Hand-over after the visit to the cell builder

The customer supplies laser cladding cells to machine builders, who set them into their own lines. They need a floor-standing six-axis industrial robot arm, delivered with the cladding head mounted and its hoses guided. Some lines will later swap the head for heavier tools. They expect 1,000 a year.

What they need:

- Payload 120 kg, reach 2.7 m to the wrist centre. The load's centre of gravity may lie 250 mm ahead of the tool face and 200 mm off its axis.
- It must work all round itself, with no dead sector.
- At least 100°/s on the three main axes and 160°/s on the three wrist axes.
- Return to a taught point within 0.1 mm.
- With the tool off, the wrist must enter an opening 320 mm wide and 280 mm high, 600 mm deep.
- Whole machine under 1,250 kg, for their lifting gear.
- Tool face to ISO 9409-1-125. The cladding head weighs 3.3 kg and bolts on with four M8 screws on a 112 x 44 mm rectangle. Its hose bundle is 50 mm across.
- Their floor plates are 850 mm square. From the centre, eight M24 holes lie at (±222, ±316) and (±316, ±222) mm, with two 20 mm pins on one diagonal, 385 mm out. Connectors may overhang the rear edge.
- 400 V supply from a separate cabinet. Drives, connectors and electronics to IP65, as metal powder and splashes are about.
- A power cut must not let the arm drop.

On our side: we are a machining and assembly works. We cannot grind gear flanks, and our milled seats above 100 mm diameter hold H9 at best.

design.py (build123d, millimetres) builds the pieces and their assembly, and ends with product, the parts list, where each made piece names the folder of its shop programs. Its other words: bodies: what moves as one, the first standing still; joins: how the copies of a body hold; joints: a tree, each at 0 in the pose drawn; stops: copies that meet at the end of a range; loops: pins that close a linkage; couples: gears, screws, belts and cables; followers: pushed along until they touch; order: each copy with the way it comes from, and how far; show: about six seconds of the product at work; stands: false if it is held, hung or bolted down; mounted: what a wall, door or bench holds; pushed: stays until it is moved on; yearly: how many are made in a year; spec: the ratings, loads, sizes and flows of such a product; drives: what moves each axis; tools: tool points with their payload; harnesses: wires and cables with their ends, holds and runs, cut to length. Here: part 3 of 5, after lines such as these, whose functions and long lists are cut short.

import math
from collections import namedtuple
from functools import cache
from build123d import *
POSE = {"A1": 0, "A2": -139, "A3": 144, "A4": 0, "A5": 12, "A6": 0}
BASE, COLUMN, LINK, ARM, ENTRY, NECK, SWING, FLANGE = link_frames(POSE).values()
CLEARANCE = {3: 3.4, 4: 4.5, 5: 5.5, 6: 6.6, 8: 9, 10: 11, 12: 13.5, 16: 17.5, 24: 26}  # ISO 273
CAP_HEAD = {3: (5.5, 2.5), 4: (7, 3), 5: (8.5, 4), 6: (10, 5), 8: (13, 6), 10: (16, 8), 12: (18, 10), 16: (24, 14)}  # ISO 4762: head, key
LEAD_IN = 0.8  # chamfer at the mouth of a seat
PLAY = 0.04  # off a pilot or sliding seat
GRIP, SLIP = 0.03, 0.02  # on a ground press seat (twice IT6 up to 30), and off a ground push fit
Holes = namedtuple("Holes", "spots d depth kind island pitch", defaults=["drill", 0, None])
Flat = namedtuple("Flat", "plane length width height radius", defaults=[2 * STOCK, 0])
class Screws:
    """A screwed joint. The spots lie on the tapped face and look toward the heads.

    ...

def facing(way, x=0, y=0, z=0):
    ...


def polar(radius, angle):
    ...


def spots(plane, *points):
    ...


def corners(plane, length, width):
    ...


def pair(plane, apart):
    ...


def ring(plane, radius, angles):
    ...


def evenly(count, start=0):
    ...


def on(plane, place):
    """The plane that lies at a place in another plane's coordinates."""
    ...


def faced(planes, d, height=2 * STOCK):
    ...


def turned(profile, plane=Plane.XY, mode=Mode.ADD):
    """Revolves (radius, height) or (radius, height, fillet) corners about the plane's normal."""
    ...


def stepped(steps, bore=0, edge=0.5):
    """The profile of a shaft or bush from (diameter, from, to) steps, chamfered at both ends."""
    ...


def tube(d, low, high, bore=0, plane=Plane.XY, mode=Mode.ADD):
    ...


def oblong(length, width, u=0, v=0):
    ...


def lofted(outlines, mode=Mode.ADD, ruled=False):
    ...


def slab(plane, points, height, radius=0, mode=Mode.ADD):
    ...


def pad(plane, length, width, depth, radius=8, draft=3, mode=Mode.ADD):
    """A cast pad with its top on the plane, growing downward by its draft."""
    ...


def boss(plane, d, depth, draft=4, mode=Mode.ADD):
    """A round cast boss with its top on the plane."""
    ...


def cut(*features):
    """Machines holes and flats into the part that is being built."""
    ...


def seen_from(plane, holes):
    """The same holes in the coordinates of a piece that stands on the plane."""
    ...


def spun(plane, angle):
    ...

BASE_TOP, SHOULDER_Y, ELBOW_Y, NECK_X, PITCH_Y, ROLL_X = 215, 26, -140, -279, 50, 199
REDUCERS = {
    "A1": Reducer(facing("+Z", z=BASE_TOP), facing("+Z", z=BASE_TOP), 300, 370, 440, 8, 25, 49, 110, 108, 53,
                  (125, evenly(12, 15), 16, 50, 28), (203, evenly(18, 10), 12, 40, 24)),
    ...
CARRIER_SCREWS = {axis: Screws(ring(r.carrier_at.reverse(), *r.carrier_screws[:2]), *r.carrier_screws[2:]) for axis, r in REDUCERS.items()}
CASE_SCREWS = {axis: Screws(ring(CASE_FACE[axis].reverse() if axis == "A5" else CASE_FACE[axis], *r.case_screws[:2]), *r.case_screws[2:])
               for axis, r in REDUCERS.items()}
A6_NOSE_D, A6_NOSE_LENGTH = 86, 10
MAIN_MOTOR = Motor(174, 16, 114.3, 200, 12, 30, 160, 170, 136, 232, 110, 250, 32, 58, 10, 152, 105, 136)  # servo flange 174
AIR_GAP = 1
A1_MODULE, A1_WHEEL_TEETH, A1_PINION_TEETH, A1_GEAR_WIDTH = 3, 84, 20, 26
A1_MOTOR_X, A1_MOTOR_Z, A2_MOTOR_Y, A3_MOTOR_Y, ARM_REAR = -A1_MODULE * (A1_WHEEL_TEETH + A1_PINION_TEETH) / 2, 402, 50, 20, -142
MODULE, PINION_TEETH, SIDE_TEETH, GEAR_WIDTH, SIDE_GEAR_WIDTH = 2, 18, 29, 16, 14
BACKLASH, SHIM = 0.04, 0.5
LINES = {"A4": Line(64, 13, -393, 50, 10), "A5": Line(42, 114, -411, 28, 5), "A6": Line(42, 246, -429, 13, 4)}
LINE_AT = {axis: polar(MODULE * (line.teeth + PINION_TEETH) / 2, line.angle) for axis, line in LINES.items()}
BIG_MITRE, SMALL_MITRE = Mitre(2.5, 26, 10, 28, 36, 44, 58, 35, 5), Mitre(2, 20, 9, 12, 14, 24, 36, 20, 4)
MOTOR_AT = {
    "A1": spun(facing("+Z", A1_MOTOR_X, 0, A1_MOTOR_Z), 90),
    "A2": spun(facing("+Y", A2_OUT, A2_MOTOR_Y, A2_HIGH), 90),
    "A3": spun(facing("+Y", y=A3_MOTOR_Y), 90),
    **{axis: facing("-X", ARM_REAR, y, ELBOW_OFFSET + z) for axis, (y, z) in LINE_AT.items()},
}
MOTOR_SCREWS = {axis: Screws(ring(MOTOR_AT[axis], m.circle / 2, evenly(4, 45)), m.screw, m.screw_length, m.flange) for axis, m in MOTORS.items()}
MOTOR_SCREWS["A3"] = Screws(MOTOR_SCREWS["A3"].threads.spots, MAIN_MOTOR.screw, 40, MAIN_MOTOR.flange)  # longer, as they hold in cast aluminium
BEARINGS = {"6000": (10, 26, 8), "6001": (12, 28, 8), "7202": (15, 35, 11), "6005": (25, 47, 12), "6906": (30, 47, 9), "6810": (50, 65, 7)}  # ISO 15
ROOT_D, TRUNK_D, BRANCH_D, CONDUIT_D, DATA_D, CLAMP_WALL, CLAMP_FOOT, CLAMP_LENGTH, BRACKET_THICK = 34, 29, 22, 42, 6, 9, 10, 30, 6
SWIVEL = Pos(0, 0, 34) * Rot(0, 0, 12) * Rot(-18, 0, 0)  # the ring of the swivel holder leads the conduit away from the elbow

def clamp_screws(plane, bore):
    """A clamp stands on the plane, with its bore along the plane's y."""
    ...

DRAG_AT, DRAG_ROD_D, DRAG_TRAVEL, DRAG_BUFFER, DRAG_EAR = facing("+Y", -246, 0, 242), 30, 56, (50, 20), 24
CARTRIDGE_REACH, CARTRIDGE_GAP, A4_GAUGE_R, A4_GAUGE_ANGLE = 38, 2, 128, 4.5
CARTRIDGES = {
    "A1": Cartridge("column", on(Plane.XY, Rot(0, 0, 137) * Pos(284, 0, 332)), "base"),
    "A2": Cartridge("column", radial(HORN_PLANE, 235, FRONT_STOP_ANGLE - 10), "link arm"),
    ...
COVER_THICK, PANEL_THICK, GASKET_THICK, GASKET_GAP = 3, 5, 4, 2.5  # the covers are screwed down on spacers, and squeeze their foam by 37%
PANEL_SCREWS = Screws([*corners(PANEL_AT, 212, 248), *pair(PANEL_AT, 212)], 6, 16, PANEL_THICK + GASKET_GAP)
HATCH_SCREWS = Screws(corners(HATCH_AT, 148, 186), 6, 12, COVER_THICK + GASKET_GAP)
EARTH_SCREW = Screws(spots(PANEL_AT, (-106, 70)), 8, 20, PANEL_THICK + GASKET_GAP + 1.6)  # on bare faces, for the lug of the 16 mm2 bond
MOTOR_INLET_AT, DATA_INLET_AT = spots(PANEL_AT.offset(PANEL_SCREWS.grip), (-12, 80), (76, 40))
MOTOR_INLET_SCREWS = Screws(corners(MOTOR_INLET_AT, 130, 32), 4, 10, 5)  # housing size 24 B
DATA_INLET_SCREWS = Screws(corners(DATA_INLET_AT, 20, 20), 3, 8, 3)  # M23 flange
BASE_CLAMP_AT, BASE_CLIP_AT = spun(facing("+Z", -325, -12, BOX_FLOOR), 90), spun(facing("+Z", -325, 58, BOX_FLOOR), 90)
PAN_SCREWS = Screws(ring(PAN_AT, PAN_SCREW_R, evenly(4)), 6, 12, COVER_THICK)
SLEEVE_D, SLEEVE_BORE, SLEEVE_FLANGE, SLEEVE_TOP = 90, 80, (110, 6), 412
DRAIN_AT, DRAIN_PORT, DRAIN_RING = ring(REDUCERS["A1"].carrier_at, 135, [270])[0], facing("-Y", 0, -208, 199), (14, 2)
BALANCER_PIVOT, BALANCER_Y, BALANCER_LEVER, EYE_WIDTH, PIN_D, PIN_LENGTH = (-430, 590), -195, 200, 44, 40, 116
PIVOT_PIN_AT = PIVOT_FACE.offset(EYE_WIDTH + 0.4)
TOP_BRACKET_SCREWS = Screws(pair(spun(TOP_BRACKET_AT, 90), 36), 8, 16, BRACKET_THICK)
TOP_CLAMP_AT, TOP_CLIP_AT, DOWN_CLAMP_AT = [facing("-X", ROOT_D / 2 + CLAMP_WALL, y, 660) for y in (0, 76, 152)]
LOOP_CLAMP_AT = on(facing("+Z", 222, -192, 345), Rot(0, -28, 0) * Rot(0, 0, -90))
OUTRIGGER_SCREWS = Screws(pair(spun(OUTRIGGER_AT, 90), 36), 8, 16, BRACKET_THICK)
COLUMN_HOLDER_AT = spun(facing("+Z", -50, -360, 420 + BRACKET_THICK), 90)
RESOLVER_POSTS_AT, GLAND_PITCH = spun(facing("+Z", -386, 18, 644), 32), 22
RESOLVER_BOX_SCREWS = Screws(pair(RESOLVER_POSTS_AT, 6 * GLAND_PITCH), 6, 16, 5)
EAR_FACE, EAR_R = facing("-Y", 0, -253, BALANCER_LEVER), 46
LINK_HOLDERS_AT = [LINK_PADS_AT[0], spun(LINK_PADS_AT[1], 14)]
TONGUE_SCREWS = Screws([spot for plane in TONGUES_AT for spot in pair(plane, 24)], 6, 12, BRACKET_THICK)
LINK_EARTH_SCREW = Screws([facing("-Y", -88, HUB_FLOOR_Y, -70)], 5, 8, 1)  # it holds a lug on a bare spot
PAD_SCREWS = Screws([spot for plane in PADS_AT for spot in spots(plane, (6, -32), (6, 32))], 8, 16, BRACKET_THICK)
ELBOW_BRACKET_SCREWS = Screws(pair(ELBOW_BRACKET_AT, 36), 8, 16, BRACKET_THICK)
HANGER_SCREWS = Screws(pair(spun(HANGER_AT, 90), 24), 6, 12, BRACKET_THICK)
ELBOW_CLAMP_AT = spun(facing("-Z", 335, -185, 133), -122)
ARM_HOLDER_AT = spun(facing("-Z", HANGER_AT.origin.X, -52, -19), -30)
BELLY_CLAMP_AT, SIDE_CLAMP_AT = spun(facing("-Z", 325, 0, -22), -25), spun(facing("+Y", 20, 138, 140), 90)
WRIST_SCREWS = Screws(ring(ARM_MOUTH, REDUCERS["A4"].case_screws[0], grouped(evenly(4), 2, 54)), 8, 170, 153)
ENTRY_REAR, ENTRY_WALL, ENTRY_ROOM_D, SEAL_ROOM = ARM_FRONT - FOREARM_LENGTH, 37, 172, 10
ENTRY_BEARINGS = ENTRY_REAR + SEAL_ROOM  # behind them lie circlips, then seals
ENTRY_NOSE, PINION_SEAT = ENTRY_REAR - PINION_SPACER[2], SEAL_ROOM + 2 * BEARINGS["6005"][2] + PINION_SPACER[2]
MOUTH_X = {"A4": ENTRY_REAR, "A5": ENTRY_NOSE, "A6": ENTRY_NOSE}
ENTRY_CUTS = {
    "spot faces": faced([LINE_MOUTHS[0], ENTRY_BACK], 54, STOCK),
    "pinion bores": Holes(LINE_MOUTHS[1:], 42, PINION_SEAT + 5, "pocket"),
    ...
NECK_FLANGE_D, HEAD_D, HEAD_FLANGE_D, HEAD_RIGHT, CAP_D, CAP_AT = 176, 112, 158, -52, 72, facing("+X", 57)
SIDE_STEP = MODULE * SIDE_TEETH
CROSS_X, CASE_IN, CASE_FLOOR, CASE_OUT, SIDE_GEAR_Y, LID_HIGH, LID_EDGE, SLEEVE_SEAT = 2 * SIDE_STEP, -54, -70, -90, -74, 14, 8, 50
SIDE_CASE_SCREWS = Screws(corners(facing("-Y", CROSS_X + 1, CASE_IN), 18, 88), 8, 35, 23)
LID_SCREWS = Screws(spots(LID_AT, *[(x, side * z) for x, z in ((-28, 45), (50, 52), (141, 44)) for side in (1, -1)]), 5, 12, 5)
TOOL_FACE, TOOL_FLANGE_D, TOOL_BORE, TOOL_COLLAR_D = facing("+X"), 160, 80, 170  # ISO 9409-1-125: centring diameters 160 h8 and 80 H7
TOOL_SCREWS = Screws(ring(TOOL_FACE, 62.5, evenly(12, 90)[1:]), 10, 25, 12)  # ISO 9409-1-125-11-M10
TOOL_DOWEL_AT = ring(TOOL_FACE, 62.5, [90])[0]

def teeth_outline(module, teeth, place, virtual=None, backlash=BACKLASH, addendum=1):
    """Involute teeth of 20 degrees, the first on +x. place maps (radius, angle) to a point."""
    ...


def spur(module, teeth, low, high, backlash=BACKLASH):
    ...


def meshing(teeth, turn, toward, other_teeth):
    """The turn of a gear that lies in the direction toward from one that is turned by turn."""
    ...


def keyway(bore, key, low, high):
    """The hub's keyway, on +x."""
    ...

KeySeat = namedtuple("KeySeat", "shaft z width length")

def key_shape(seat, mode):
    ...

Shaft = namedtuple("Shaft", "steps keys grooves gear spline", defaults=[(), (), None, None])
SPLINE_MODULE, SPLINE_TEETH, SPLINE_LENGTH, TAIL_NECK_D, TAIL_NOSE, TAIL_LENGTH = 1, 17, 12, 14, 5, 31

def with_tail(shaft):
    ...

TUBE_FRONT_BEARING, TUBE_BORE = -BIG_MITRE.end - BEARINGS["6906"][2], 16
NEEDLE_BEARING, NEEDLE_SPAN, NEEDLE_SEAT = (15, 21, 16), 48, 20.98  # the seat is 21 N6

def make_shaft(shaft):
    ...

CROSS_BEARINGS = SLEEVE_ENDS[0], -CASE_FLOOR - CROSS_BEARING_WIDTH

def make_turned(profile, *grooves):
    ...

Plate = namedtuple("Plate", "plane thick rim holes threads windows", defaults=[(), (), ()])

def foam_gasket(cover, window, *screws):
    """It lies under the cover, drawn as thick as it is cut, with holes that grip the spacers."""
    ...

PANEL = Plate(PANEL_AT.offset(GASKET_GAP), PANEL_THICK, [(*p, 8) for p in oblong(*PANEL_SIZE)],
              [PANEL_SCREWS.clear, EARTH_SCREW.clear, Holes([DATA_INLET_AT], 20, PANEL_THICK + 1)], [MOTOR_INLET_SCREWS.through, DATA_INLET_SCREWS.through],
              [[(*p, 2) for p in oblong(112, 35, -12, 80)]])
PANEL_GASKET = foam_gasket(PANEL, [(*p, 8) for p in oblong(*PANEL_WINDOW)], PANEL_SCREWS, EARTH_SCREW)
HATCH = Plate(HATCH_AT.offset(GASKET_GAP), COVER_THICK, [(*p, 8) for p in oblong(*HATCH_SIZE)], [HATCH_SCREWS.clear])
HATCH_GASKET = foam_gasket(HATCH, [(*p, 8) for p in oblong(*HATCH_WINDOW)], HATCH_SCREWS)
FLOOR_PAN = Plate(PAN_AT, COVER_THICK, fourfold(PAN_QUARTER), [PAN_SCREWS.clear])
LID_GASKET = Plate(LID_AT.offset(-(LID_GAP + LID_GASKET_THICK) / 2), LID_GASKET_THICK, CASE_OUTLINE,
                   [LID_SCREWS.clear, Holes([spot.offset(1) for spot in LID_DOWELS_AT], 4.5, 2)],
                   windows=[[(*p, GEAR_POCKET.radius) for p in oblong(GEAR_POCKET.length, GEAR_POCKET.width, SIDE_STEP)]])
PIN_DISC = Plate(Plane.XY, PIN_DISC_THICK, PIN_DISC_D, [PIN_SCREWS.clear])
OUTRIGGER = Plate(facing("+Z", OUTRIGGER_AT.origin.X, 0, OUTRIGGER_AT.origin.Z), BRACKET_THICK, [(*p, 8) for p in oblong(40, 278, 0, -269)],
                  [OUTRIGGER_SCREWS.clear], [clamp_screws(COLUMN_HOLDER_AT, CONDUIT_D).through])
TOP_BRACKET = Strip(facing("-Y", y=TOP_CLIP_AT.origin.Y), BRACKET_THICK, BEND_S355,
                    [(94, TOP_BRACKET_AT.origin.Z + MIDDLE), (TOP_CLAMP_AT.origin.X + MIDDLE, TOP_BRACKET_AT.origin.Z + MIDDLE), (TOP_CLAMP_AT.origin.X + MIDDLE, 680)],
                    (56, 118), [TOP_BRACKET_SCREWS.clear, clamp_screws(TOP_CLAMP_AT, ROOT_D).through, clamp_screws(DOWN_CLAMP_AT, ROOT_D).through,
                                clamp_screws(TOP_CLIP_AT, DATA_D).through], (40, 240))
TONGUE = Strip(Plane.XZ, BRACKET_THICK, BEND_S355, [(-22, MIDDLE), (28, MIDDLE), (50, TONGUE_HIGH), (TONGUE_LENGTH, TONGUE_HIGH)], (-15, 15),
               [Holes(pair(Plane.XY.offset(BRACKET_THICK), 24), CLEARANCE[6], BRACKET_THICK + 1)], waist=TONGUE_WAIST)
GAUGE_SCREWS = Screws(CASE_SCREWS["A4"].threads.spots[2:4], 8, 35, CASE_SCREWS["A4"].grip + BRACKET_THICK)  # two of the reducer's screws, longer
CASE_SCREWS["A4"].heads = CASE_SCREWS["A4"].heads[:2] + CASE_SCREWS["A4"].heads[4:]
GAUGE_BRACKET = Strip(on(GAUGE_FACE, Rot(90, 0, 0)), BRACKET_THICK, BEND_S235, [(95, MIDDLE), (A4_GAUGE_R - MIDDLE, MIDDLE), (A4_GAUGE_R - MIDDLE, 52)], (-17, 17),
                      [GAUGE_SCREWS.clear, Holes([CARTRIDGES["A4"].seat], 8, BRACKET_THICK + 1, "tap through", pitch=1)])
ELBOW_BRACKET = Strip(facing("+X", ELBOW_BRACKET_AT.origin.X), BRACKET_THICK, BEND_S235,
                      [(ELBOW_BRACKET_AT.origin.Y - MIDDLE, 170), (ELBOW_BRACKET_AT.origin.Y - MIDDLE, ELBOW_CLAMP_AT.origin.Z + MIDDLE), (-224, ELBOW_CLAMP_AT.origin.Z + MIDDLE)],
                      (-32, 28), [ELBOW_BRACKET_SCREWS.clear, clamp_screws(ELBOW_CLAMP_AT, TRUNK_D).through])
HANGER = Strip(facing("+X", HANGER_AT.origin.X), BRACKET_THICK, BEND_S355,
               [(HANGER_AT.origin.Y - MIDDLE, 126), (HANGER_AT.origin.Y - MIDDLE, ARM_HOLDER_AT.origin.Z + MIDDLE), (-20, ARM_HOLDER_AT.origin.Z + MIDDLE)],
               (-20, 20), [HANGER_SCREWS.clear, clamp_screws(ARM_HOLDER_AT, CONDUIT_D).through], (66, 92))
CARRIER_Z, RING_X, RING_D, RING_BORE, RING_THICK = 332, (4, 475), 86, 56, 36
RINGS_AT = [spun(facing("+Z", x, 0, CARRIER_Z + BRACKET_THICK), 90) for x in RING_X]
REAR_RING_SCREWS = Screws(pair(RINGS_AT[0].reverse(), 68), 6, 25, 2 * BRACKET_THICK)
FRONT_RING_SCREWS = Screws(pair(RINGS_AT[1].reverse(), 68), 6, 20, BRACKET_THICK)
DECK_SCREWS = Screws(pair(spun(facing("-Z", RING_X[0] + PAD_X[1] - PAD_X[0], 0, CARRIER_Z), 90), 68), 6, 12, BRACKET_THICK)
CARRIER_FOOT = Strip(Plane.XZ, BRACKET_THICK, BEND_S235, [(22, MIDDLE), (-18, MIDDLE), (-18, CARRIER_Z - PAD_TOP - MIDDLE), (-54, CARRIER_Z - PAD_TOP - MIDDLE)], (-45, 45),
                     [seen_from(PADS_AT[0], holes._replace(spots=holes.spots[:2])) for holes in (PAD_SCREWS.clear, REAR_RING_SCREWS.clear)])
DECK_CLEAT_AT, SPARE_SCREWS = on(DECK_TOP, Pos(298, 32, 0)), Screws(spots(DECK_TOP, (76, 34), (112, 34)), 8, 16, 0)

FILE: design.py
CARRIER_DECK = Plate(facing("+Z", z=CARRIER_Z), BRACKET_THICK, [(*p, 10) for p in oblong(560, 96, 220)], [REAR_RING_SCREWS.clear, FRONT_RING_SCREWS.clear],
                     [DECK_SCREWS.through, SPARE_SCREWS.through, clamp_screws(DECK_CLEAT_AT, BRANCH_D).through])

# Welded tool bracket, about the tool flange.
BRACKET_WIDTH, BRACKET_HALF, RIB, NOSE_X, NOSE_Z, MAST_X, MAST_D, MAST_TOP = 170, 87, 6, 174, (-294, -199), -4, 26, 433
HEAD_AT = facing("+X", NOSE_X, 0, -258)
HEAD_SCREWS = Screws(corners(HEAD_AT, 112, 44), 8, 25, 14)
INNER_WIDTH, FLANGE_PLATE_THICK = BRACKET_WIDTH - 2 * RIB, TOOL_SCREWS.grip
FLANGE_PLATE = Plate(TOOL_FACE, FLANGE_PLATE_THICK, oblong(BRACKET_WIDTH, 2 * BRACKET_HALF),
                     [TOOL_SCREWS.clear, Holes([TOOL_FACE.offset(FLANGE_PLATE_THICK)], 72, 13)], [Holes([TOOL_DOWEL_AT.offset(FLANGE_PLATE_THICK)], 10, 14, "ream")])
CHEEK_PLATE = Plate(Plane.XZ, RIB, [(FLANGE_PLATE_THICK, -BRACKET_HALF), (112, -205, 20), (104, -286, 6), (NOSE_X, NOSE_Z[0]), (NOSE_X, NOSE_Z[1]),
                                    (119, -78, 100), (18, BRACKET_HALF - 6), (FLANGE_PLATE_THICK, BRACKET_HALF - 6)])
SHELF = Plate(facing("+Z", 65, 0, -BRACKET_HALF), RIB, oblong(106, INNER_WIDTH), [Holes([facing("+Z", 58, 0, RIB - BRACKET_HALF)], 40, 7)])
WEB_AT = on(facing("+X", 94, 0, -146), Rot(-40, 0, 0))
WEB = Plate(WEB_AT, RIB, oblong(INNER_WIDTH, 140), [Holes([WEB_AT.offset(RIB)], 30, 7), Holes(corners(WEB_AT.offset(RIB), 70, 70), 9, 7)])
NOSE_PLATE = Plate(facing("+X", NOSE_X - 12, 0, sum(NOSE_Z) / 2), 12, oblong(INNER_WIDTH, NOSE_Z[1] - NOSE_Z[0] - 6), threads=[HEAD_SCREWS.through])
MAST_TAB = Plate(facing("+Z", MAST_X, 0, BRACKET_HALF), RIB, [(*p, 10) for p in oblong(50, 76)])
SOCKET_FROM, SOCKET_TO, SOCKET_DEPTH = BRACKET_HALF + RIB, 187, 40
MAST_SOCKET_PROFILE = [(23.5, SOCKET_FROM), (24, SOCKET_FROM + 0.5), (24, SOCKET_FROM + 12), (17, SOCKET_FROM + 50), (16, SOCKET_TO - 0.5), (15.5, SOCKET_TO),
                       (MAST_D / 2 + 0.1, SOCKET_TO), (MAST_D / 2 + 0.1, SOCKET_TO - SOCKET_DEPTH), (10, SOCKET_TO - SOCKET_DEPTH), (10, SOCKET_FROM)]


def make_plate(plate):
    with BuildPart() as part:
        if isinstance(plate.rim, list):
            slab(plate.plane, plate.rim, plate.thick)
        else:
            tube(plate.rim, 0, plate.thick, plane=plate.plane)
        for window in plate.windows:
            slab(plate.plane, window, plate.thick, mode=Mode.SUBTRACT)
        if plate.holes or plate.threads:
            cut(*plate.holes, *plate.threads)
    return part.part

def make_strip(strip):
    points = [Vector(point) for point in strip.line]
    ways = [(b - a).normalized() for a, b in zip(points, points[1:])]
    sides = []
    for side in (1, -1):
        edge = []
        for point, before, after in zip(points, [ways[0], *ways], [*ways, ways[-1]]):
            mitre = (before + after).rotate(Axis.Z, 90 * side) * (strip.thick / 2 / (1 + before.dot(after)))
            turn = before.cross(after).Z * side
            edge.append((*tuple(point + mitre)[:2], 0 if abs(turn) < 1e-9 else strip.radius + (turn < 0) * strip.thick))
        sides += edge[::side]
    with BuildPart() as part:
        slab(strip.plane.offset(strip.span[0]), sides, strip.span[1] - strip.span[0])
        if strip.foot:
            (length, width), across = strip.foot, ways[-1].rotate(Axis.Z, 90) * (strip.thick / 2)
            end = [tuple(points[-1] - ways[-1] * back + across * side)[:2] for back, side in ((0, 1), (length, 1), (length, -1), (0, -1))]
            slab(strip.plane.offset(-width / 2), end, width)
        if strip.waist:
            back, length, width = strip.waist
            for side in (1, -1):
                slab(strip.plane.offset(side * width / 2), oblong(length, 2 * strip.thick, points[-1].X - back, points[-1].Y), side * width, mode=Mode.SUBTRACT)
        cut(*strip.holes)
    return part.part


def make_panel():
    return make_plate(PANEL)


def make_panel_gasket():
    return make_plate(PANEL_GASKET)


def make_floor_pan():
    return make_plate(FLOOR_PAN)


def make_hatch():
    return make_plate(HATCH)


def make_hatch_gasket():
    return make_plate(HATCH_GASKET)


def make_lid_gasket():
    return make_plate(LID_GASKET)


def make_pin_disc():
    return make_plate(PIN_DISC)


def make_outrigger():
    return make_plate(OUTRIGGER)


def make_carrier_deck():
    return make_plate(CARRIER_DECK)


def make_flange_plate():
    return make_plate(FLANGE_PLATE)


def make_cheek_plate():
    return make_plate(CHEEK_PLATE)


def make_shelf():
    return make_plate(SHELF)


def make_web():
    return make_plate(WEB)


def make_nose_plate():
    return make_plate(NOSE_PLATE)


def make_mast_tab():
    return make_plate(MAST_TAB)


def make_box_lid():
    return make_plate(BOX_LID)


def make_box_gasket():
    return make_plate(BOX_GASKET)


def make_top_bracket():
    return make_strip(TOP_BRACKET)


def make_tongue():
    return make_strip(TONGUE)


def make_gauge_bracket():
    return make_strip(GAUGE_BRACKET)


def make_elbow_bracket():
    return make_strip(ELBOW_BRACKET)


def make_hanger():
    return make_strip(HANGER)


def make_carrier_foot():
    return make_strip(CARRIER_FOOT)


def make_mast_socket():
    return make_turned(MAST_SOCKET_PROFILE)


MAST_WALL = 2


def make_mast():
    with BuildPart() as part:
        tube(MAST_D, SOCKET_TO - SOCKET_DEPTH, MAST_TOP, MAST_D - 2 * MAST_WALL)
    return part.part


HOSE_HOLDER_Z, HOLDER_SCREW_AT = 326, facing("+X", 9, 28)
HOOK = [(-16, 40, 0), (-28, 62, 24), (-112, 56, 22), (-120, 134, 16), (-66, 140, 4), (-66, 160, 8), (-146, 158, 34), (-140, 34, 34), (-48, 38, 16),
        (-42, -19, 20), (-84, -21, 4), (-86, -42, 6), (-18, -43, 30)]


def make_hose_holder():
    with BuildPart() as part:
        slab(facing("+X", -17), HOOK, 34)
        Cylinder(MAST_D / 2 + 7, 48)
        slab(facing("+X", -9), oblong(30, 26, 24), 18, 6)  # ears of the clamp
        Cylinder(MAST_D / 2 + 0.05, 200, mode=Mode.SUBTRACT)
        slab(facing("+X", -1), oblong(40, 60, 24), 2, mode=Mode.SUBTRACT)
        cut(Holes([HOLDER_SCREW_AT], CLEARANCE[6], 20), Holes([facing("+Z", 0, -102, 170), facing("+Z", 0, -66, -18)], 12, 40))
    return part.part


# ================================================================ resolver box
# Own frame: the back wall on z = 0, the glands up along y.
RESOLVER_BOX, BOX_SHELL, GLAND_Z, BOARD_Z, BOARD_SIZE, BOARD_Y, BOARD_THICK = (184, 124, 44), 5, 19, 14, (152, 62), -16, 1.6
RESOLVER_BOX_AT = on(RESOLVER_POSTS_AT, Rot(0, 0, 180) * Rot(90, 0, 0) * Pos(0, RESOLVER_BOX[1] / 2, -GLAND_Z))
GLANDS_AT = [facing("+Y", (k - 3) * GLAND_PITCH, RESOLVER_BOX[1] / 2, GLAND_Z) for k in range(7)]
BOARD_AT, BOARD_HOLES = facing("+Z", 0, BOARD_Y, BOARD_Z), [(x, y) for x in (-55, 55) for y in (-26, 6)]
HEADERS = ("A1", "data", "A2", "A3", "A4", "A5", "A6")  # J1 to J7, each under its gland; eight ways on two pegs, but six on one for the data
HEADER_Y, HEADER_PEGS = BOARD_SIZE[1] / 2 - 8.9, (4.7, 4.32, 3)  # Micro-Fit 43045: first pin row; pegs apart, ahead of it, across
BOARD_SCREWS = Screws(spots(BOARD_AT, *BOARD_HOLES), 3, 6, BOARD_THICK)
BOX_RIM = facing("+Z", z=RESOLVER_BOX[2])
BOX_LID_SCREWS = Screws(corners(BOX_RIM, RESOLVER_BOX[0] - 14, RESOLVER_BOX[1] - 20), 4, 10, COVER_THICK + GASKET_GAP)
BOX_LID = Plate(BOX_RIM.offset(GASKET_GAP), COVER_THICK, [(*p, 6) for p in oblong(*RESOLVER_BOX[:2])], [BOX_LID_SCREWS.clear])
BOX_GASKET = foam_gasket(BOX_LID, [(*p, 4) for p in oblong(RESOLVER_BOX[0] - 28, RESOLVER_BOX[1] - 2 * BOX_SHELL)], BOX_LID_SCREWS)
BOX_RING, BOX_RING_GROOVE = (12, 2), (17.4, 1.5)  # an O-ring seals each foot screw: bore and cord; its groove's outside and depth
BOX_FEET = [spot.reverse() for spot in RESOLVER_BOX_SCREWS.threads.spots]
BOX_CUTS = {
    "rim": Flat(BOX_RIM, RESOLVER_BOX[0] + 10, RESOLVER_BOX[1] + 16),
    "gland face": Flat(facing("+Y", 0, RESOLVER_BOX[1] / 2, 22), RESOLVER_BOX[0] + 10, 54),
    "foot face": Flat(facing("-Y", 0, -RESOLVER_BOX[1] / 2, 22), RESOLVER_BOX[0] + 10, 54),
    "gland threads": Holes(GLANDS_AT, 12, BOX_SHELL + 1, "tap through", pitch=1.5),
    "foot holes": seen_from(RESOLVER_BOX_AT, Holes(BOX_FEET, CLEARANCE[6], BOX_SHELL + 1)),
    "foot grooves": seen_from(RESOLVER_BOX_AT, Holes(BOX_FEET, *BOX_RING_GROOVE, "pocket", BOX_RING[0])),
    "board lands": faced(BOARD_SCREWS.threads.spots, 14, 3),
    "board threads": BOARD_SCREWS.threads,
    "lid threads": BOX_LID_SCREWS.threads,
}


@cache
def box_outside():
    length, width, high = RESOLVER_BOX
    with BuildPart() as part:
        pad(facing("-Z"), length - 2, width + 3, high + 2, 6, 1.3)
    return part.part


@cache
def box_core():
    with BuildPart() as part:
        slab(Plane.XY.offset(BOX_SHELL), BOX_GASKET.windows[0], RESOLVER_BOX[2] + 20)
        fillet(part.edges().group_by(Axis.Z)[0], 3)
        for spot in BOARD_SCREWS.threads.spots:
            boss(spot.offset(2), 8, BOARD_Z, mode=Mode.SUBTRACT)
    return part.part


def make_resolver_box():
    with BuildPart() as part:
        add(box_outside())
        add(box_core(), mode=Mode.SUBTRACT)
        cut(*BOX_CUTS.values())
    return part.part


def make_resolver_board():
    with BuildPart() as part:
        with BuildSketch():
            Rectangle(*BOARD_SIZE)
            with Locations(*BOARD_HOLES):
                Circle(1.6, mode=Mode.SUBTRACT)
            apart, ahead, peg = HEADER_PEGS
            for name, gland in zip(HEADERS, GLANDS_AT):
                with Locations((gland.origin.X, HEADER_Y + ahead)), GridLocations(apart, 0, 1 if name == "data" else 2, 1):
                    Circle(peg / 2, mode=Mode.SUBTRACT)
        extrude(amount=BOARD_THICK)
    return part.part


# ================================================================ bought units
def octagon(across, diagonal):
    """A square with its corners cut back to the diagonal's half length."""
    a, b = across / 2, diagonal * math.sqrt(2) - across / 2
    return [(a, b), (b, a), (-b, a), (-a, b), (-a, -b), (-b, -a), (b, -a), (a, -b)]


def motor_inside(m):
    """Diameter, from and to of what the housing holds."""
    return {"bearing": (m.shaft + 30, 4, m.flange + 10), "stator": (m.stator, m.stator_to - 6 - m.stack, m.stator_to - 6), "brake": (m.brake - 16, m.stator_to, m.brake_to - 24),
            "resolver": (52, m.brake_to - 18, m.length - 3)}


def socket_places(m, swivel=0):
    """The power socket and the resolver socket: on a main motor's terminal block, on a wrist motor's end."""
    face = Plane((m.body / 2, 0, m.brake_to - 20), (0, 0, 1), (1, 0, 0)) if m is MAIN_MOTOR else Plane.XY.offset(m.length)
    return [spun(spot, swivel) for spot in spots(face, (0, -18), (0, 21))]


def make_motor_housing(m):
    with BuildPart() as part:
        slab(Plane.XY, oblong(m.square, m.square), m.flange, m.square / 7)
        turned([(0, 0), (m.pilot / 2 - PLAY / 2, 0), (m.pilot / 2 - PLAY / 2, -2.5), (m.pilot / 2 - 0.5, -3), (0, -3)])
        slab(Plane.XY, octagon(m.body, m.circle / 2 - m.screw), m.stator_to, 4)
        slab(Plane.XY, octagon(m.brake, m.circle / 2 - m.screw - 2), m.brake_to, 4)
        if m is MAIN_MOTOR:
            slab(Plane.XY.offset(m.brake_to - 38), oblong(30, 70, m.body / 2 - 15), 36, 3)  # terminal block
        turned([(0, 0), (m.cap / 2, 0), (m.cap / 2, m.length, 5), (0, m.length)])
        tube(m.shaft + 7, -3, m.length - 3, mode=Mode.SUBTRACT)
        for d, low, high in motor_inside(m).values():
            tube(d, low, high, mode=Mode.SUBTRACT)
        cut(Holes(ring(Plane.XY.offset(m.flange), m.circle / 2, evenly(4, 45)), CLEARANCE[m.screw], m.flange))
    return part.part


def make_motor_part(m, name):
    d, low, high = motor_inside(m)[name]
    with BuildPart() as part:
        tube(d, low, high, {"stator": m.bore, "bearing": m.shaft + 6.05}.get(name, m.shaft + 7))
        if name in ("stator", "resolver"):
            with PolarLocations(0.4 * d, 12):
                Box(0.07 * d, 0.06 * d, 2 * high, mode=Mode.SUBTRACT)  # winding slots
    return part.part


def make_motor_rotor(m):
    d, low, high = motor_inside(m)["stator"]
    shoulder = -3 if m.key else TAIL_LENGTH - m.shaft_length
    steps = [(m.shaft + 6, shoulder, low), (m.bore - 2 * AIR_GAP, low, high), (m.shaft + 6, high, m.length - 4)]
    if not m.key:
        return make_shaft(with_tail(Shaft(steps)))
    with BuildPart() as part:
        turned(stepped([(m.shaft - SLIP, -m.shaft_length, shoulder), *steps]))
        key_shape(KeySeat(m.shaft, -0.6 * m.shaft_length, m.key, 0.55 * m.shaft_length), Mode.ADD)
        cut(SHAFT_END_SCREW.threads, Holes(ring(Plane.XY.offset(high), 32, evenly(8)), 16, m.stack, "pocket"))  # the windows in the stack keep its inertia low
    return part.part


SHAFT_END_SCREW = Screws([facing("-Z", z=-MAIN_MOTOR.shaft_length)], 12, 20, 3)
SOCKET_HIGH, SOCKET_REACH = 17, 18


def make_motor_socket(d):
    """A swivelling angle socket; its mouth looks along +x."""
    with BuildPart() as part:
        turned([(0, 0), (d / 2 + 1, 0), (d / 2 + 1, SOCKET_HIGH + d / 2 + 1, 6), (0, SOCKET_HIGH + d / 2 + 1)])
        tube(d, 0, SOCKET_REACH, plane=facing("+X", z=SOCKET_HIGH))
    return part.part


DRIVE_PIN_D = 14
Levels = namedtuple("Levels", "race journal pins bearings discs_from discs_to top crank")
# Race, journal and heights: a spaced pair of taper roller bearings on A4, crossed rollers on A5 (with the ball bearing across the neck) and on A6.
WRIST_BEARINGS = {"A4": (174, 136, [(22, 37), (44, 59)]), "A5": (152, 132, [(20, 33)]), "A6": (140, 110, [(7, 21)])}


def levels(axis):
    """Inside a cycloidal reducer: diameters of the bearing races and the pin ring, heights of bearings and discs, the cranks' circle."""
    r = REDUCERS[axis]
    if axis in LINES:
        discs = round(0.62 * r.length) if axis != "A5" else 34
        race, journal, bearings = WRIST_BEARINGS[axis]
        return Levels(race, journal, r.body_d - 26, bearings, discs, r.length - 4 if axis != "A5" else 50, discs, 0)
    wide, discs_from, discs_to = [round(share * r.length) for share in (0.13, 0.43, 0.66)]
    return Levels(r.body_d - 22, r.body_d - 54, r.body_d - 44, [(discs_from - wide, discs_from), (discs_to, discs_to + wide)], discs_from, discs_to,
                  discs_to + wide, (r.body_d - 54 + r.bore) / 4)


def make_reducer_case(axis):
    r, inside = REDUCERS[axis], levels(axis)
    with BuildPart() as part:
        turned(stepped([(r.body_d - PLAY, r.start, r.length)], r.carrier_d + 1, LEAD_IN))
        if r.flange_d > r.body_d:
            turned(stepped([(r.flange_d, r.flange_from, r.flange_to)], r.body_d - 8, 1))
        tube(r.body_d - 4, inside.discs_from, r.length, inside.pins)
        tube(inside.pins, inside.bearings[0][0], r.length, mode=Mode.SUBTRACT)
        for low, high in inside.bearings:
            tube(inside.race, low, high, mode=Mode.SUBTRACT)
        if axis in LINES:
            tube(inside.pins + 2, inside.discs_to, r.length, r.bore + 0.06)  # end wall with the input's bearing
        if axis == "A2":
            tube(inside.pins + 2, r.length - 2.5, r.length)  # end wall, with windows for the oil
            cut(Holes(ring(Plane.XY.offset(r.length), 0.4 * inside.pins, evenly(6, 30)), 50, 3, "pocket"))
        if axis in ("A4", "A5"):
            cut(Holes(ring(Plane.XY.offset(r.length), 40, evenly(4, 45)), 10, r.length - inside.discs_to, "pocket"))  # windows for the oil
        if axis == "A6":
            tube(A6_NOSE_D, r.length, r.length + A6_NOSE_LENGTH, r.bore + 0.06)
            cut(Holes(ring(Plane.XY.offset(r.length + A6_NOSE_LENGTH), 30, evenly(4, 45)), 10, A6_NOSE_LENGTH + 4, "pocket"))
        tube(r.body_d + 2, o_ring_at(axis) - 1.4, o_ring_at(axis) + 1.4, r.body_d - 3, mode=Mode.SUBTRACT)
        screws = CASE_SCREWS[axis]
        holes = [screws.threads] if axis == "A5" else [screws.clear]
        if axis in ("A2", "A3"):
            holes.append(screws.sunk(r.flange_to - r.flange_from - screws.grip))
        if axis == "A2":  # its counterbores are open at the rim
            holes.append(holes[-1]._replace(spots=ring(r.case_at.offset(r.flange_from).reverse(), r.flange_d / 2 - 8, r.case_screws[1])))
        if axis == "A4":
            holes.append(ENTRY_CUTS["long holes"])
        if axis == "A6":
            holes.append(Holes([CARTRIDGES[axis].seat], 7, CARTRIDGE_REACH))
        cut(*[seen_from(r.case_at, each) for each in holes])
    return part.part


def o_ring_at(axis):
    return REDUCERS[axis].flange_to + 4 if axis != "A5" else 24


def make_reducer_carrier(axis):
    r, inside = REDUCERS[axis], levels(axis)
    shoulder = inside.bearings[0][0] + math.copysign(0.1, inside.journal - r.carrier_d)
    with BuildPart() as part:
        turned(stepped([(r.carrier_d - PLAY, 0, shoulder), (inside.journal - 0.06, shoulder, inside.discs_from)], edge=LEAD_IN))
        if inside.crank:
            tube(inside.journal - 0.06, inside.discs_to, inside.top)
            for angle in evenly(3, 60):
                tube(0.5 * inside.crank, inside.discs_from - 1, inside.discs_to, plane=facing("+Z", *polar(inside.crank, angle)))  # posts through the discs
            cut(Holes(ring(Plane.XY.offset(inside.top), inside.crank, evenly(3)), 0.3 * inside.crank, inside.top - inside.discs_from + 2, "pocket"))
        else:
            for spot in ring(Plane.XY, (inside.journal + r.bore) / 4, evenly(6)):
                tube(DRIVE_PIN_D, inside.discs_from - 1, inside.discs_to - 0.5, plane=spot)
        tube(r.bore + 0.06, 8 if axis in ("A1", "A3", "A6") else 0, r.length, mode=Mode.SUBTRACT)
        if axis == "A1":
            tube(SLEEVE_D + 4, 0, 8, mode=Mode.SUBTRACT)
            tube(SUN_D[axis] + 1, 8, 16.1, mode=Mode.SUBTRACT)  # the centre gear's bearing
            cut(seen_from(r.carrier_at, Holes([DRAIN_AT.reverse()], 12, r.length)))
        if axis == "A5":
            tube(BIG_MITRE.hub + 6, 0, BIG_MITRE.end - PITCH_Y + 2, mode=Mode.SUBTRACT)
        cut(seen_from(r.carrier_at, CARRIER_SCREWS[axis].threads))
    return part.part


def make_main_bearing(axis):
    inside = levels(axis)
    low, high = inside.bearings[0]
    return make_turned(stepped([(inside.race, 0, high - low)], inside.journal))


def make_cycloid_disc(axis):
    r, inside = REDUCERS[axis], levels(axis)
    thick = (inside.discs_to - inside.discs_from) / 2 - 0.8
    with BuildPart() as part:
        with BuildSketch():
            Circle(inside.pins / 2 - 0.5)
            with PolarLocations(inside.pins / 2 + 1, 24):
                Circle(inside.pins / 36, mode=Mode.SUBTRACT)  # lobes
            Circle(r.bore / 2 + (0.5 if inside.crank else 2.1), mode=Mode.SUBTRACT)
            if inside.crank:
                with PolarLocations(inside.crank, 3):
                    Circle(0.15 * inside.crank, mode=Mode.SUBTRACT)
                with PolarLocations(inside.crank, 3, 60):
                    Circle(0.25 * inside.crank + 2, mode=Mode.SUBTRACT)
                if axis == "A1":
                    with PolarLocations(-DRAIN_AT.origin.Y, 3, 30):
                        Circle(8, mode=Mode.SUBTRACT)  # oil holes
            else:
                with PolarLocations((inside.journal + r.bore) / 4, 6):
                    Circle(DRIVE_PIN_D / 2 + 0.02, mode=Mode.SUBTRACT)
        extrude(amount=thick)
    return part.part


SUN_D = {"A1": 120, "A2": 44, "A3": 28}  # where the input meets the cranks' gears


def make_crank(axis):
    r, inside = REDUCERS[axis], levels(axis)
    gear = min(inside.crank - SUN_D[axis] / 2, inside.pins / 2 - inside.crank) - 0.5
    return make_turned(stepped([(0.3 * inside.crank, inside.discs_from - 2, inside.top + 2), (2 * gear, inside.top + 2, r.length - 3)]))


def make_a1_centre_gear():
    low = A1_MOTOR_Z - MAIN_MOTOR.shaft_length - BASE_TOP
    with BuildPart() as part:
        spur(A1_MODULE, A1_WHEEL_TEETH, low + 1, low + A1_GEAR_WIDTH - 1)
        top = levels("A1").top + 1
        turned(stepped([(SUN_D["A1"], 8.05, 16.05), (REDUCERS["A1"].bore, 16.05, top), (SUN_D["A1"], top, low + 2)]))
        tube(SLEEVE_D + 4, 0, 200, mode=Mode.SUBTRACT)
    return part.part


def make_input_gear(axis):
    """It stands like its motor's rotor, whose shaft it takes."""
    r, m = REDUCERS[axis], MAIN_MOTOR
    reach = A2_MOTOR_Y - SHOULDER_Y + r.length - 3 if axis == "A2" else A3_MOTOR_Y - ELBOW_Y - levels(axis).top + 6
    with BuildPart() as part:
        turned(stepped([(SUN_D[axis], -reach, -m.shaft_length - 8), (46, -m.shaft_length - 8, -4)]))
        tube(m.shaft - 0.02, -m.shaft_length, 0, mode=Mode.SUBTRACT)
        keyway(m.shaft, m.key, -m.shaft_length, 0)
        cut(SHAFT_END_SCREW.clear, SHAFT_END_SCREW.sunk(reach))
    return part.part


A6_INPUT_SHOULDER = ROLL_X - CROSS_X - SMALL_MITRE.end
INPUT_KEYS = {"A5": KeySeat(BIG_MITRE.bore, -3, BIG_MITRE.key, 12), "A6": KeySeat(SMALL_MITRE.bore, A6_INPUT_SHOULDER + 10, SMALL_MITRE.key, 14)}


def make_eccentric(axis):
    """The input shaft of a wrist reducer. That of A4 comes with its key; the other two get theirs after the shim."""
    r, line, inside = REDUCERS[axis], LINES[axis], levels(axis)
    wheel, small = NECK_X - line.x - GEAR_WIDTH, A6_INPUT_SHOULDER
    steps, bore, seat = {
        "A4": ([(r.bore, 8, wheel), (line.bore + 0.04, wheel, wheel + GEAR_WIDTH)], 33, KeySeat(line.bore, wheel + 8, line.key, 14)),
        "A5": ([(BIG_MITRE.bore + GRIP, BIG_MITRE.bore_from + 1 - PITCH_Y, BIG_MITRE.end - PITCH_Y), (r.bore, BIG_MITRE.end - PITCH_Y, r.length - 2)], 0, INPUT_KEYS["A5"]),
        "A6": ([(r.bore, 9, small), (SMALL_MITRE.bore + GRIP, small, small + 22)], 0, INPUT_KEYS["A6"]),
    }[axis]
    with BuildPart() as part:
        turned(stepped(steps, bore))
        tube(r.bore + 4, inside.discs_from + 0.1, inside.discs_to - 0.1, r.bore - 2)  # the cams
        key_shape(seat, Mode.SUBTRACT if axis in INPUT_KEYS else Mode.ADD)
    return part.part


def make_mitre_gear(gear):
    """Apex at the origin, hub up."""
    lean = math.sqrt(0.5)
    cone = gear.module * gear.teeth / 2 / lean

    def at_height(z):
        return lambda r, angle: Vector(*polar(z * r * lean / (cone / lean - r * lean), angle), z)

    def on_cone(along, across):
        return (along + across) * lean, (along - across) * lean

    toe, deep = cone - gear.face, 1.7 * gear.module
    with BuildPart() as part:
        lofted([teeth_outline(gear.module, gear.teeth, at_height(z), gear.teeth / lean, BACKLASH / 2) for z in (0.3 * cone, 0.9 * cone)], ruled=True)
        front, back = on_cone(toe, -deep * toe / cone), on_cone(cone, -deep)
        turned([(0, front[1]), front, on_cone(toe, deep), on_cone(cone, deep), back, (0, back[1])], mode=Mode.INTERSECT)
        turned([(0, back[1]), (gear.hub / 2, back[1]), (gear.hub / 2, gear.end - 1.5), (gear.nose / 2, gear.end - SHIM), (0, gear.end - SHIM)])
        cut(Holes([Plane.XY.offset(gear.end - SHIM)], gear.bore, gear.end, "seat"))
        keyway(gear.bore, gear.key, 0, gear.end)
    return part.part


# The balancer lies along x from its rear pivot; z is the pins' axis. Its eyes stand 558 to 819 apart: A2 meets its front buffer at 790, and crushes it flat at 815.
CYLINDER_BORE, CYLINDER_ROOM, CYLINDER_END, ROD_D, ROD_LENGTH, PISTON, ACCUMULATOR_OFF = 58, (70, 366), 395, 32, 488, 35, 92
ACCUMULATORS_AT, GAUGE_AT = pair(facing("-X", 338), 2 * ACCUMULATOR_OFF), facing("+Z", 358, 62, 30)
BALANCER_PORTS = [Holes(ACCUMULATORS_AT, 18, 16, "tap"), Holes([GAUGE_AT], 12, 14, "tap")]


def make_balancer_cylinder():
    with BuildPart() as part:
        turned([(PIN_D / 2 + 0.05, -EYE_WIDTH / 2), (55, -EYE_WIDTH / 2, 5), (55, EYE_WIDTH / 2, 5), (PIN_D / 2 + 0.05, EYE_WIDTH / 2)])
        turned([(0, 40), (20, 40), (20, 52), (37, 62), (37, 380), (28, 384), (28, CYLINDER_END), (0, CYLINDER_END)], facing("+X"))
        slab(Plane.XY.offset(-30), oblong(40, 2 * ACCUMULATOR_OFF + 46, 358), 60, 6)  # manifold
        cut(*BALANCER_PORTS)
        tube(CYLINDER_BORE, *CYLINDER_ROOM, plane=facing("+X"), mode=Mode.SUBTRACT)
        tube(ROD_D + 0.08, CYLINDER_ROOM[1], CYLINDER_END, plane=facing("+X"), mode=Mode.SUBTRACT)
    return part.part


def make_balancer_rod():
    """The eye lies on the origin."""
    with BuildPart() as part:
        turned(stepped([(CYLINDER_BORE - 0.08, -ROD_LENGTH, PISTON - ROD_LENGTH), (ROD_D, PISTON - ROD_LENGTH, -70), (40, -70, -25)]), facing("+X"))
        turned([(PIN_D / 2 + 0.05, -EYE_WIDTH / 2), (38, -EYE_WIDTH / 2, 4), (38, EYE_WIDTH / 2, 4), (PIN_D / 2 + 0.05, EYE_WIDTH / 2)])
    return part.part


def make_accumulator():
    with BuildPart() as part:
        turned([(0, -12), (9, -12), (9, 0), (16, 0), (16, 12), (52, 12, 34), (52, 132, 38), (11, 132), (11, 142), (0, 142)])
        turned([(0, -12), (5, -12), (5, 20), (45, 20, 28), (45, 124, 32), (0, 124)], mode=Mode.SUBTRACT)
    return part.part


def make_gauge():
    return make_turned([(0, -10), (6, -10), (6, 0), (9, 0), (9, 10), (31, 10, 3), (31, 34), (28, 34), (28, 32), (0, 32)])


def make_clamp(bore):
    """A hinged holder; its bore lies along y."""
    r, screws = bore / 2 + CLAMP_WALL, clamp_screws(Plane.XY, bore)
    with BuildPart() as part:
        side = [(r + 14, 0), (r + 14, CLAMP_FOOT), (r, CLAMP_FOOT), (r, 2 * r, r - 1)]
        slab(Plane.XZ.offset(-CLAMP_LENGTH / 2), [*side, *[(-x, *rest) for x, *rest in side[::-1]]], CLAMP_LENGTH)
        turned([(0, -15), (bore / 2 + 2, -15), (bore / 2, -11), (bore / 2, 11), (bore / 2 + 2, 15), (0, 15)], facing("+Y", z=r), Mode.SUBTRACT)
        cut(screws.clear)
    return part.part


def make_swivel_holder():
    """Its ball joint is drawn in one with the foot, as it is set"""
    r, bore = CONDUIT_D / 2 + CLAMP_WALL, CONDUIT_D / 2
    with BuildPart() as part:
        slab(Plane.XY, oblong(2 * r + 28, 20), CLAMP_FOOT, 4)
        turned([(r, -13, 3), (r, 13, 3), (bore + 2, 13), (bore, 9), (bore, -9), (bore + 2, -13)], Plane(SWIVEL * facing("+Y").location))
        cut(clamp_screws(Plane.XY, CONDUIT_D).clear)
    return part.part


def make_mast_cap():
    return make_turned(stepped([(MAST_D - 2 * MAST_WALL + GRIP, -12, 0), (MAST_D, 0, 3)], edge=1))


def make_hose_ring():
    r = RING_D / 2
    with BuildPart() as part:
        slab(Plane.XZ.offset(-RING_THICK / 2), [(r, 0), (r, RING_D + 2, r - 1), (-r, RING_D + 2, r - 1), (-r, 0)], RING_THICK)
        half = RING_THICK / 2
        turned([(0, -half), (RING_BORE / 2 + 5, -half), (RING_BORE / 2, 6 - half), (RING_BORE / 2, half - 6), (RING_BORE / 2 + 5, half), (0, half)], facing("+Y", z=r + 2), Mode.SUBTRACT)
        cut(RING_THREADS)
    return part.part


RING_THREADS = seen_from(RINGS_AT[1], FRONT_RING_SCREWS.threads)
BEAM_AT = facing("+Z", 237)  # the process head's own axis, about the tool flange
HEAD_BLOCK_Z, FITTING_Z = (-297, -222), -452


def make_head_body():
    low, high = HEAD_BLOCK_Z
    with BuildPart() as part:
        slab(HEAD_AT, oblong(134, 68), HEAD_SCREWS.grip, 4)
        slab(BEAM_AT.offset(low), oblong(90, 82, -5), high - low, 3)
        turned([(0, low), (23, low), (21, -385), (12, -400), (12, -432), (17, -432), (17, -476), (11, -476), (11, -552), (3, -552), (3, -500), (0, -500)], BEAM_AT)
        tube(14, -400, low, plane=on(BEAM_AT, Pos(-32, -24, 0)))  # feed tube
        cut(HEAD_SCREWS.clear, Holes(spots(facing("-Y", 258, -41, (low + high) / 2), (0, 19), (0, -19)), 18, 8, "pocket"), Flat(facing("+X", 274, 0, (low + high) / 2), 2, 80))
    return part.part


def make_head_collimator():
    high = HEAD_BLOCK_Z[1]
    with BuildPart() as part:
        turned([(0, high), (33, high), (33, high + 40, 2), (24, high + 40), (24, high + 72), (27, high + 72), (27, -78, 3), (14, -78), (14, -68), (0, -68)], BEAM_AT)
        for spot in ring(BEAM_AT.offset(high + 38), 28, evenly(4, 20)):
            tube(5, 0, 14, plane=spot)  # adjusting screws
    return part.part


def make_hose_fitting():
    with BuildPart() as part:
        tube(12, 0, 16)
        tube(13, -8, 20, plane=facing("+Y", z=12))
    return part.part


def make_motor_inlet():
    with BuildPart() as part:
        slab(Plane.XY, oblong(140, 44), 5, 4)
        slab(Plane.XY, oblong(120, 43), 29, 4)
        slab(Plane.XY.offset(12), oblong(112, 35), 17, 2, Mode.SUBTRACT)
        slab(Plane.XY, oblong(110, 34), -14, 3)
        cut(seen_from(MOTOR_INLET_AT, MOTOR_INLET_SCREWS.clear))
    return part.part


def make_data_inlet():
    with BuildPart() as part:
        slab(Plane.XY, oblong(26, 26), 3, 3)
        tube(19.6, -10, 20)
        tube(16, 8, 20, mode=Mode.SUBTRACT)
        cut(seen_from(DATA_INLET_AT, DATA_INLET_SCREWS.clear))
    return part.part


# ================================================================ standard parts
def hexagon(across):
    return [polar(across / math.sqrt(3), angle) for angle in evenly(6)]


def shank(size, length):
    turned([(0, 0), (size / 2, 0), (size / 2, 0.6 - length), (size / 2 - 0.6, -length), (0, -length)])


@cache
def make_cap_screw(size, length):
    head, key = CAP_HEAD[size]
    with BuildPart() as part:
        turned([(0, 0), (head / 2, 0), (head / 2, 0.9 * size), (0.44 * head, size), (0, size)])
        shank(size, length)
        slab(Plane.XY.offset(0.45 * size), hexagon(key), size, mode=Mode.SUBTRACT)
    return part.part


@cache
def make_hex_bolt(size, length):
    across, high = {8: (13, 5.3), 10: (16, 6.4)}[size]  # ISO 4017
    with BuildPart() as part:
        slab(Plane.XY, hexagon(across), high)
        shank(size, length)
    return part.part


def make_set_screw(size, length):
    with BuildPart() as part:
        shank(size, length)
        slab(Plane.XY, hexagon(size / 2), -0.4 * length, mode=Mode.SUBTRACT)
    return part.part


def make_nut():
    with BuildPart() as part:
        slab(Plane.XY, hexagon(10), 5.2)
        turned([(0, 5.2), (4.7, 5.2), (4, 7), (0, 7)])  # collar with the nylon ring
        tube(6, 0, 7, mode=Mode.SUBTRACT)
    return part.part


def make_ring(bore, d, wide):
    """Washers, spacers and shims."""
    with BuildPart() as part:
        tube(d, 0, wide, bore)
    return part.part


def make_circlip(inside, outside, thick):
    with BuildPart() as part:
        tube(outside, 0, thick, inside)
        slab(Plane.XY, oblong(outside, 0.2 * inside, outside / 2), thick, mode=Mode.SUBTRACT)
    return part.part


def make_bearing_ring(name, outer):
    bore, d, wide = BEARINGS[name]
    race = bore + 0.32 * (d - bore)
    return make_turned(stepped([(d if outer else race, 0, wide)], race + 0.06 if outer else bore, 0.4))


def make_needle_bearing():
    """Before its seat closes it to size. Cup, cage and needles are drawn as one"""
    bore, d, wide = NEEDLE_BEARING
    return make_turned(stepped([(d + 0.02, 0, wide)], bore + 0.07))


def make_o_ring(bore, cord):
    with BuildPart() as part:
        Torus((bore + cord) / 2, cord / 2)
    return part.part


SEAL_GRIP = 0.3  # on the rim of seals and caps, a rubber coat of about 1 on a steel cup; both are drawn as one


def make_shaft_seal(bore, d, wide):
    """DIN 3760; the lip is drawn as it presses on the shaft."""
    lip, rim = bore / 2, (d + SEAL_GRIP) / 2
    return make_turned([(lip + 0.6, 0), (rim, 0), (rim, wide), (rim - 2, wide), (rim - 2, 2.5), (lip + 3, 2.5), (lip + 3, wide - 1), (lip + 0.8, wide - 1), (lip - 0.2, wide - 2.5)])


def make_sealing_cap(d, wide):
    rim = (d + SEAL_GRIP) / 2
    return make_turned([(0, wide), (rim, wide, 0.5), (rim, 0), (rim - 2.5, 0), (rim - 2.5, wide - 2.5), (0, wide - 2.5)])


def make_dowel(d, length):
    return make_turned(stepped([(d, 0, length)], edge=d / 10))


def make_oil_plug():
    with BuildPart() as part:
        tube(23, 0, 3)
        shank(18, 10)
        slab(Plane.XY.offset(-3), hexagon(8), 6, mode=Mode.SUBTRACT)
    return part.part

def make_buffer(buffer):
    d, high, stud, length = buffer
    return make_turned([(0, -length), (stud / 2, -length), (stud / 2, 0), (d / 2, 0), (d / 2 - 1, high, 2), (0, high)])


def make_cartridge():
    """With its cap on, and its pin drawn back."""
    with BuildPart() as part:
        slab(Plane.XY, hexagon(11), 4)
        turned([(0, -CARTRIDGE_REACH), (1.5, 1.5 - CARTRIDGE_REACH), (1.5, -30), (3, -30), (3, -7), (4, -7), (4, 4), (5.5, 4), (5.5, 13, 1), (0, 13)])
    return part.part


def make_gland():
    with BuildPart() as part:
        slab(Plane.XY, hexagon(15), 3.5)
        turned([(0, -8), (6, -8), (6, 5.5), (8.35, 5.5), (8.35, 22, 3), (0, 22)])
        tube(DATA_D + 0.2, -8, 22, mode=Mode.SUBTRACT)
    return part.part


# ================================================================ where every copy stands
AXES = list(POSE)
MAIN_AXES = AXES[:3]
LINKS = {"base": BASE, "column": COLUMN, "link arm": LINK, "arm": ARM, "neck": NECK, "swing": SWING, "flange": FLANGE}
CARRIER_ON = dict(zip(AXES, ("base", "column", "link arm", "neck", "neck", "flange")))
CASE_ON = dict(zip(AXES, ("column", "link arm", "arm", "entry", "swing", "swing")))
MOTOR_ON = {axis: "column" if axis in AXES[:2] else "arm" for axis in AXES}

# What spins inside the robot: the link that carries it, and its plane, turned so that the teeth mesh.
LINE_TURN = {axis: meshing(line.teeth, 0, line.angle, PINION_TEETH) for axis, line in LINES.items()}
REAR_TURN = 180 / SMALL_MITRE.teeth + POSE["A5"]
IDLER_TURN = meshing(SIDE_TEETH, REAR_TURN, 0, SIDE_TEETH)
FRONT_TURN = meshing(SIDE_TEETH, IDLER_TURN, 0, SIDE_TEETH)
SPINDLES = {
    **{f"{axis} rotor": (MOTOR_ON[axis], spun(MOTOR_AT[axis], 180 / A1_PINION_TEETH if axis == "A1" else 0)) for axis in MAIN_AXES},
    **{f"{axis} rotor": ("entry", spun(facing("+X", 0, *LINE_AT[axis]), LINE_TURN[axis])) for axis in LINES},
    "A1 input": ("column", REDUCERS["A1"].case_at),
    "A4 input": ("entry", facing("+X")),
    "A5 input": ("neck", spun(facing("+Y"), 180 / BIG_MITRE.teeth)),
    "A5 tube": ("neck", facing("+X")),
    "A6 input": ("swing", spun(facing("+X", CROSS_X), 180 / SMALL_MITRE.teeth - FRONT_TURN)),
    "front cross shaft": ("swing", spun(facing("-Y", CROSS_X), FRONT_TURN)),
    "idler": ("swing", spun(facing("-Y", SIDE_STEP), IDLER_TURN)),
    "rear cross shaft": ("swing", spun(facing("-Y"), REAR_TURN)),
    "A6 shaft": ("neck", facing("+X")),
}
ROD_EYE = (COLUMN.inverse() * LINK * Pos(0, BALANCER_Y, BALANCER_LEVER)).position
BALANCER_TILT = math.degrees(math.atan2(ROD_EYE.Z - BALANCER_PIVOT[1], ROD_EYE.X - BALANCER_PIVOT[0]))
FRAMES = {**LINKS, "entry": ENTRY, "box": COLUMN * RESOLVER_BOX_AT.location, "drag stop": BASE * Pos(DRAG_AT.origin),
          "balancer": COLUMN * spun(facing("-Y", BALANCER_PIVOT[0], BALANCER_Y, BALANCER_PIVOT[1]), BALANCER_TILT).location,
          "balancer rod": COLUMN * spun(facing("-Y", *ROD_EYE), BALANCER_TILT).location}
FRAMES.update({name: FRAMES[link] * plane.location for name, (link, plane) in SPINDLES.items()})
BODY_OF = {name: name for name in FRAMES} | {"entry": "arm", "box": "column"}
Copy = namedtuple("Copy", "body place tag")


def stand(frame, *planes, tag=None):
    """Copies that stand on planes of a frame. The tag tells them from the piece's other copies."""
    return [Copy(BODY_OF[frame], FRAMES[frame] * plane.location, tag or frame) for plane in planes or [Plane.XY]]


def level(z):
    return Plane.XY.offset(z)


def joined(lists):
    return [item for items in lists for item in items]


ROTORS = [f"{axis} rotor" for axis in LINES]
CROSS_SHAFTS = {"rear cross shaft": facing("-Y"), "front cross shaft": facing("-Y", CROSS_X)}
PINS = {"rear pin": ("column", PIVOT_PIN_AT), "front pin": ("link arm", EAR_FACE)}
CLAMPS = {
    "base clamp": ("base", BASE_CLAMP_AT, ROOT_D), "top clamp": ("column", TOP_CLAMP_AT, ROOT_D), "down clamp": ("column", DOWN_CLAMP_AT, ROOT_D),
    "loop clamp": ("column", LOOP_CLAMP_AT, TRUNK_D), "elbow clamp": ("arm", ELBOW_CLAMP_AT, TRUNK_D), "belly clamp": ("arm", BELLY_CLAMP_AT, TRUNK_D),
    "side clamp": ("arm", SIDE_CLAMP_AT, BRANCH_D), "base clip": ("base", BASE_CLIP_AT, DATA_D), "top clip": ("column", TOP_CLIP_AT, DATA_D),
    "column holder": ("column", COLUMN_HOLDER_AT, CONDUIT_D), "lower holder": ("link arm", LINK_HOLDERS_AT[0], CONDUIT_D),
    "upper holder": ("link arm", LINK_HOLDERS_AT[1], CONDUIT_D), "arm holder": ("arm", ARM_HOLDER_AT, CONDUIT_D), "deck cleat": ("arm", DECK_CLEAT_AT, BRANCH_D),
}
HOSE_HOLDER_AT = facing("+Z", MAST_X, 0, HOSE_HOLDER_Z)
HOLDER_SCREW = Screws([on(HOSE_HOLDER_AT, HOLDER_SCREW_AT.offset(-18).location)], 6, 25, 18)
SCREWED = {
    **{f"{axis} carrier": (CARRIER_ON[axis], CARRIER_SCREWS[axis]) for axis in AXES},
    **{f"{axis} case": (CASE_ON[axis], CASE_SCREWS[axis]) for axis in AXES},
    **{f"{axis} motor": (MOTOR_ON[axis], MOTOR_SCREWS[axis]) for axis in AXES},
    **{f"{axis} shaft end": (f"{axis} rotor", SHAFT_END_SCREW) for axis in MAIN_AXES},
    **{name: (frame, clamp_screws(plane, bore)) for name, (frame, plane, bore) in CLAMPS.items()},
    "panel": ("base", PANEL_SCREWS), "hatch": ("base", HATCH_SCREWS), "earth": ("base", EARTH_SCREW), "pan": ("base", PAN_SCREWS),
    "motor inlet": ("base", MOTOR_INLET_SCREWS), "data inlet": ("base", DATA_INLET_SCREWS),
    "top bracket": ("column", TOP_BRACKET_SCREWS), "outrigger": ("column", OUTRIGGER_SCREWS),
    "resolver box": ("column", RESOLVER_BOX_SCREWS), "board": ("box", BOARD_SCREWS), "box lid": ("box", BOX_LID_SCREWS),
    "tongues": ("link arm", TONGUE_SCREWS), "pads": ("arm", PAD_SCREWS), "deck": ("arm", DECK_SCREWS),
    "rear ring": ("arm", REAR_RING_SCREWS), "front ring": ("arm", FRONT_RING_SCREWS),
    "elbow bracket": ("arm", ELBOW_BRACKET_SCREWS), "hanger": ("arm", HANGER_SCREWS), "wrist": ("arm", WRIST_SCREWS),
    "link earth": ("link arm", LINK_EARTH_SCREW), "side case": ("swing", SIDE_CASE_SCREWS), "lid": ("swing", LID_SCREWS),
    "head": ("flange", HEAD_SCREWS), "holder": ("flange", HOLDER_SCREW), "gauge bracket": ("entry", GAUGE_SCREWS), "spare": ("arm", SPARE_SCREWS),
}
# Ball bearings: the frame in which they stand and their heights there, then the bodies of the inner and the outer ring.
BEARING_PLACES = {
    "6005": [(rotor, (x + SEAL_ROOM, x + PINION_SEAT - 12), rotor, "arm") for rotor, x in zip(ROTORS, MOUTH_X.values())],
    "6906": [("A5 tube", (TUBE_FRONT_BEARING, NECK_X), "A5 tube", "neck")],
    "6000": [("A6 shaft", (ENTRY_BEARINGS,), "A6 shaft", "arm")],
    "6001": [("idler", (-CASE_FLOOR - 8, -CASE_OUT), "idler", "swing")],
    "7202": [(shaft, CROSS_BEARINGS, shaft, "swing") for shaft in CROSS_SHAFTS],
    "6810": [("rear cross shaft", (-HEAD_RIGHT - 15,), "swing", "neck")],
}
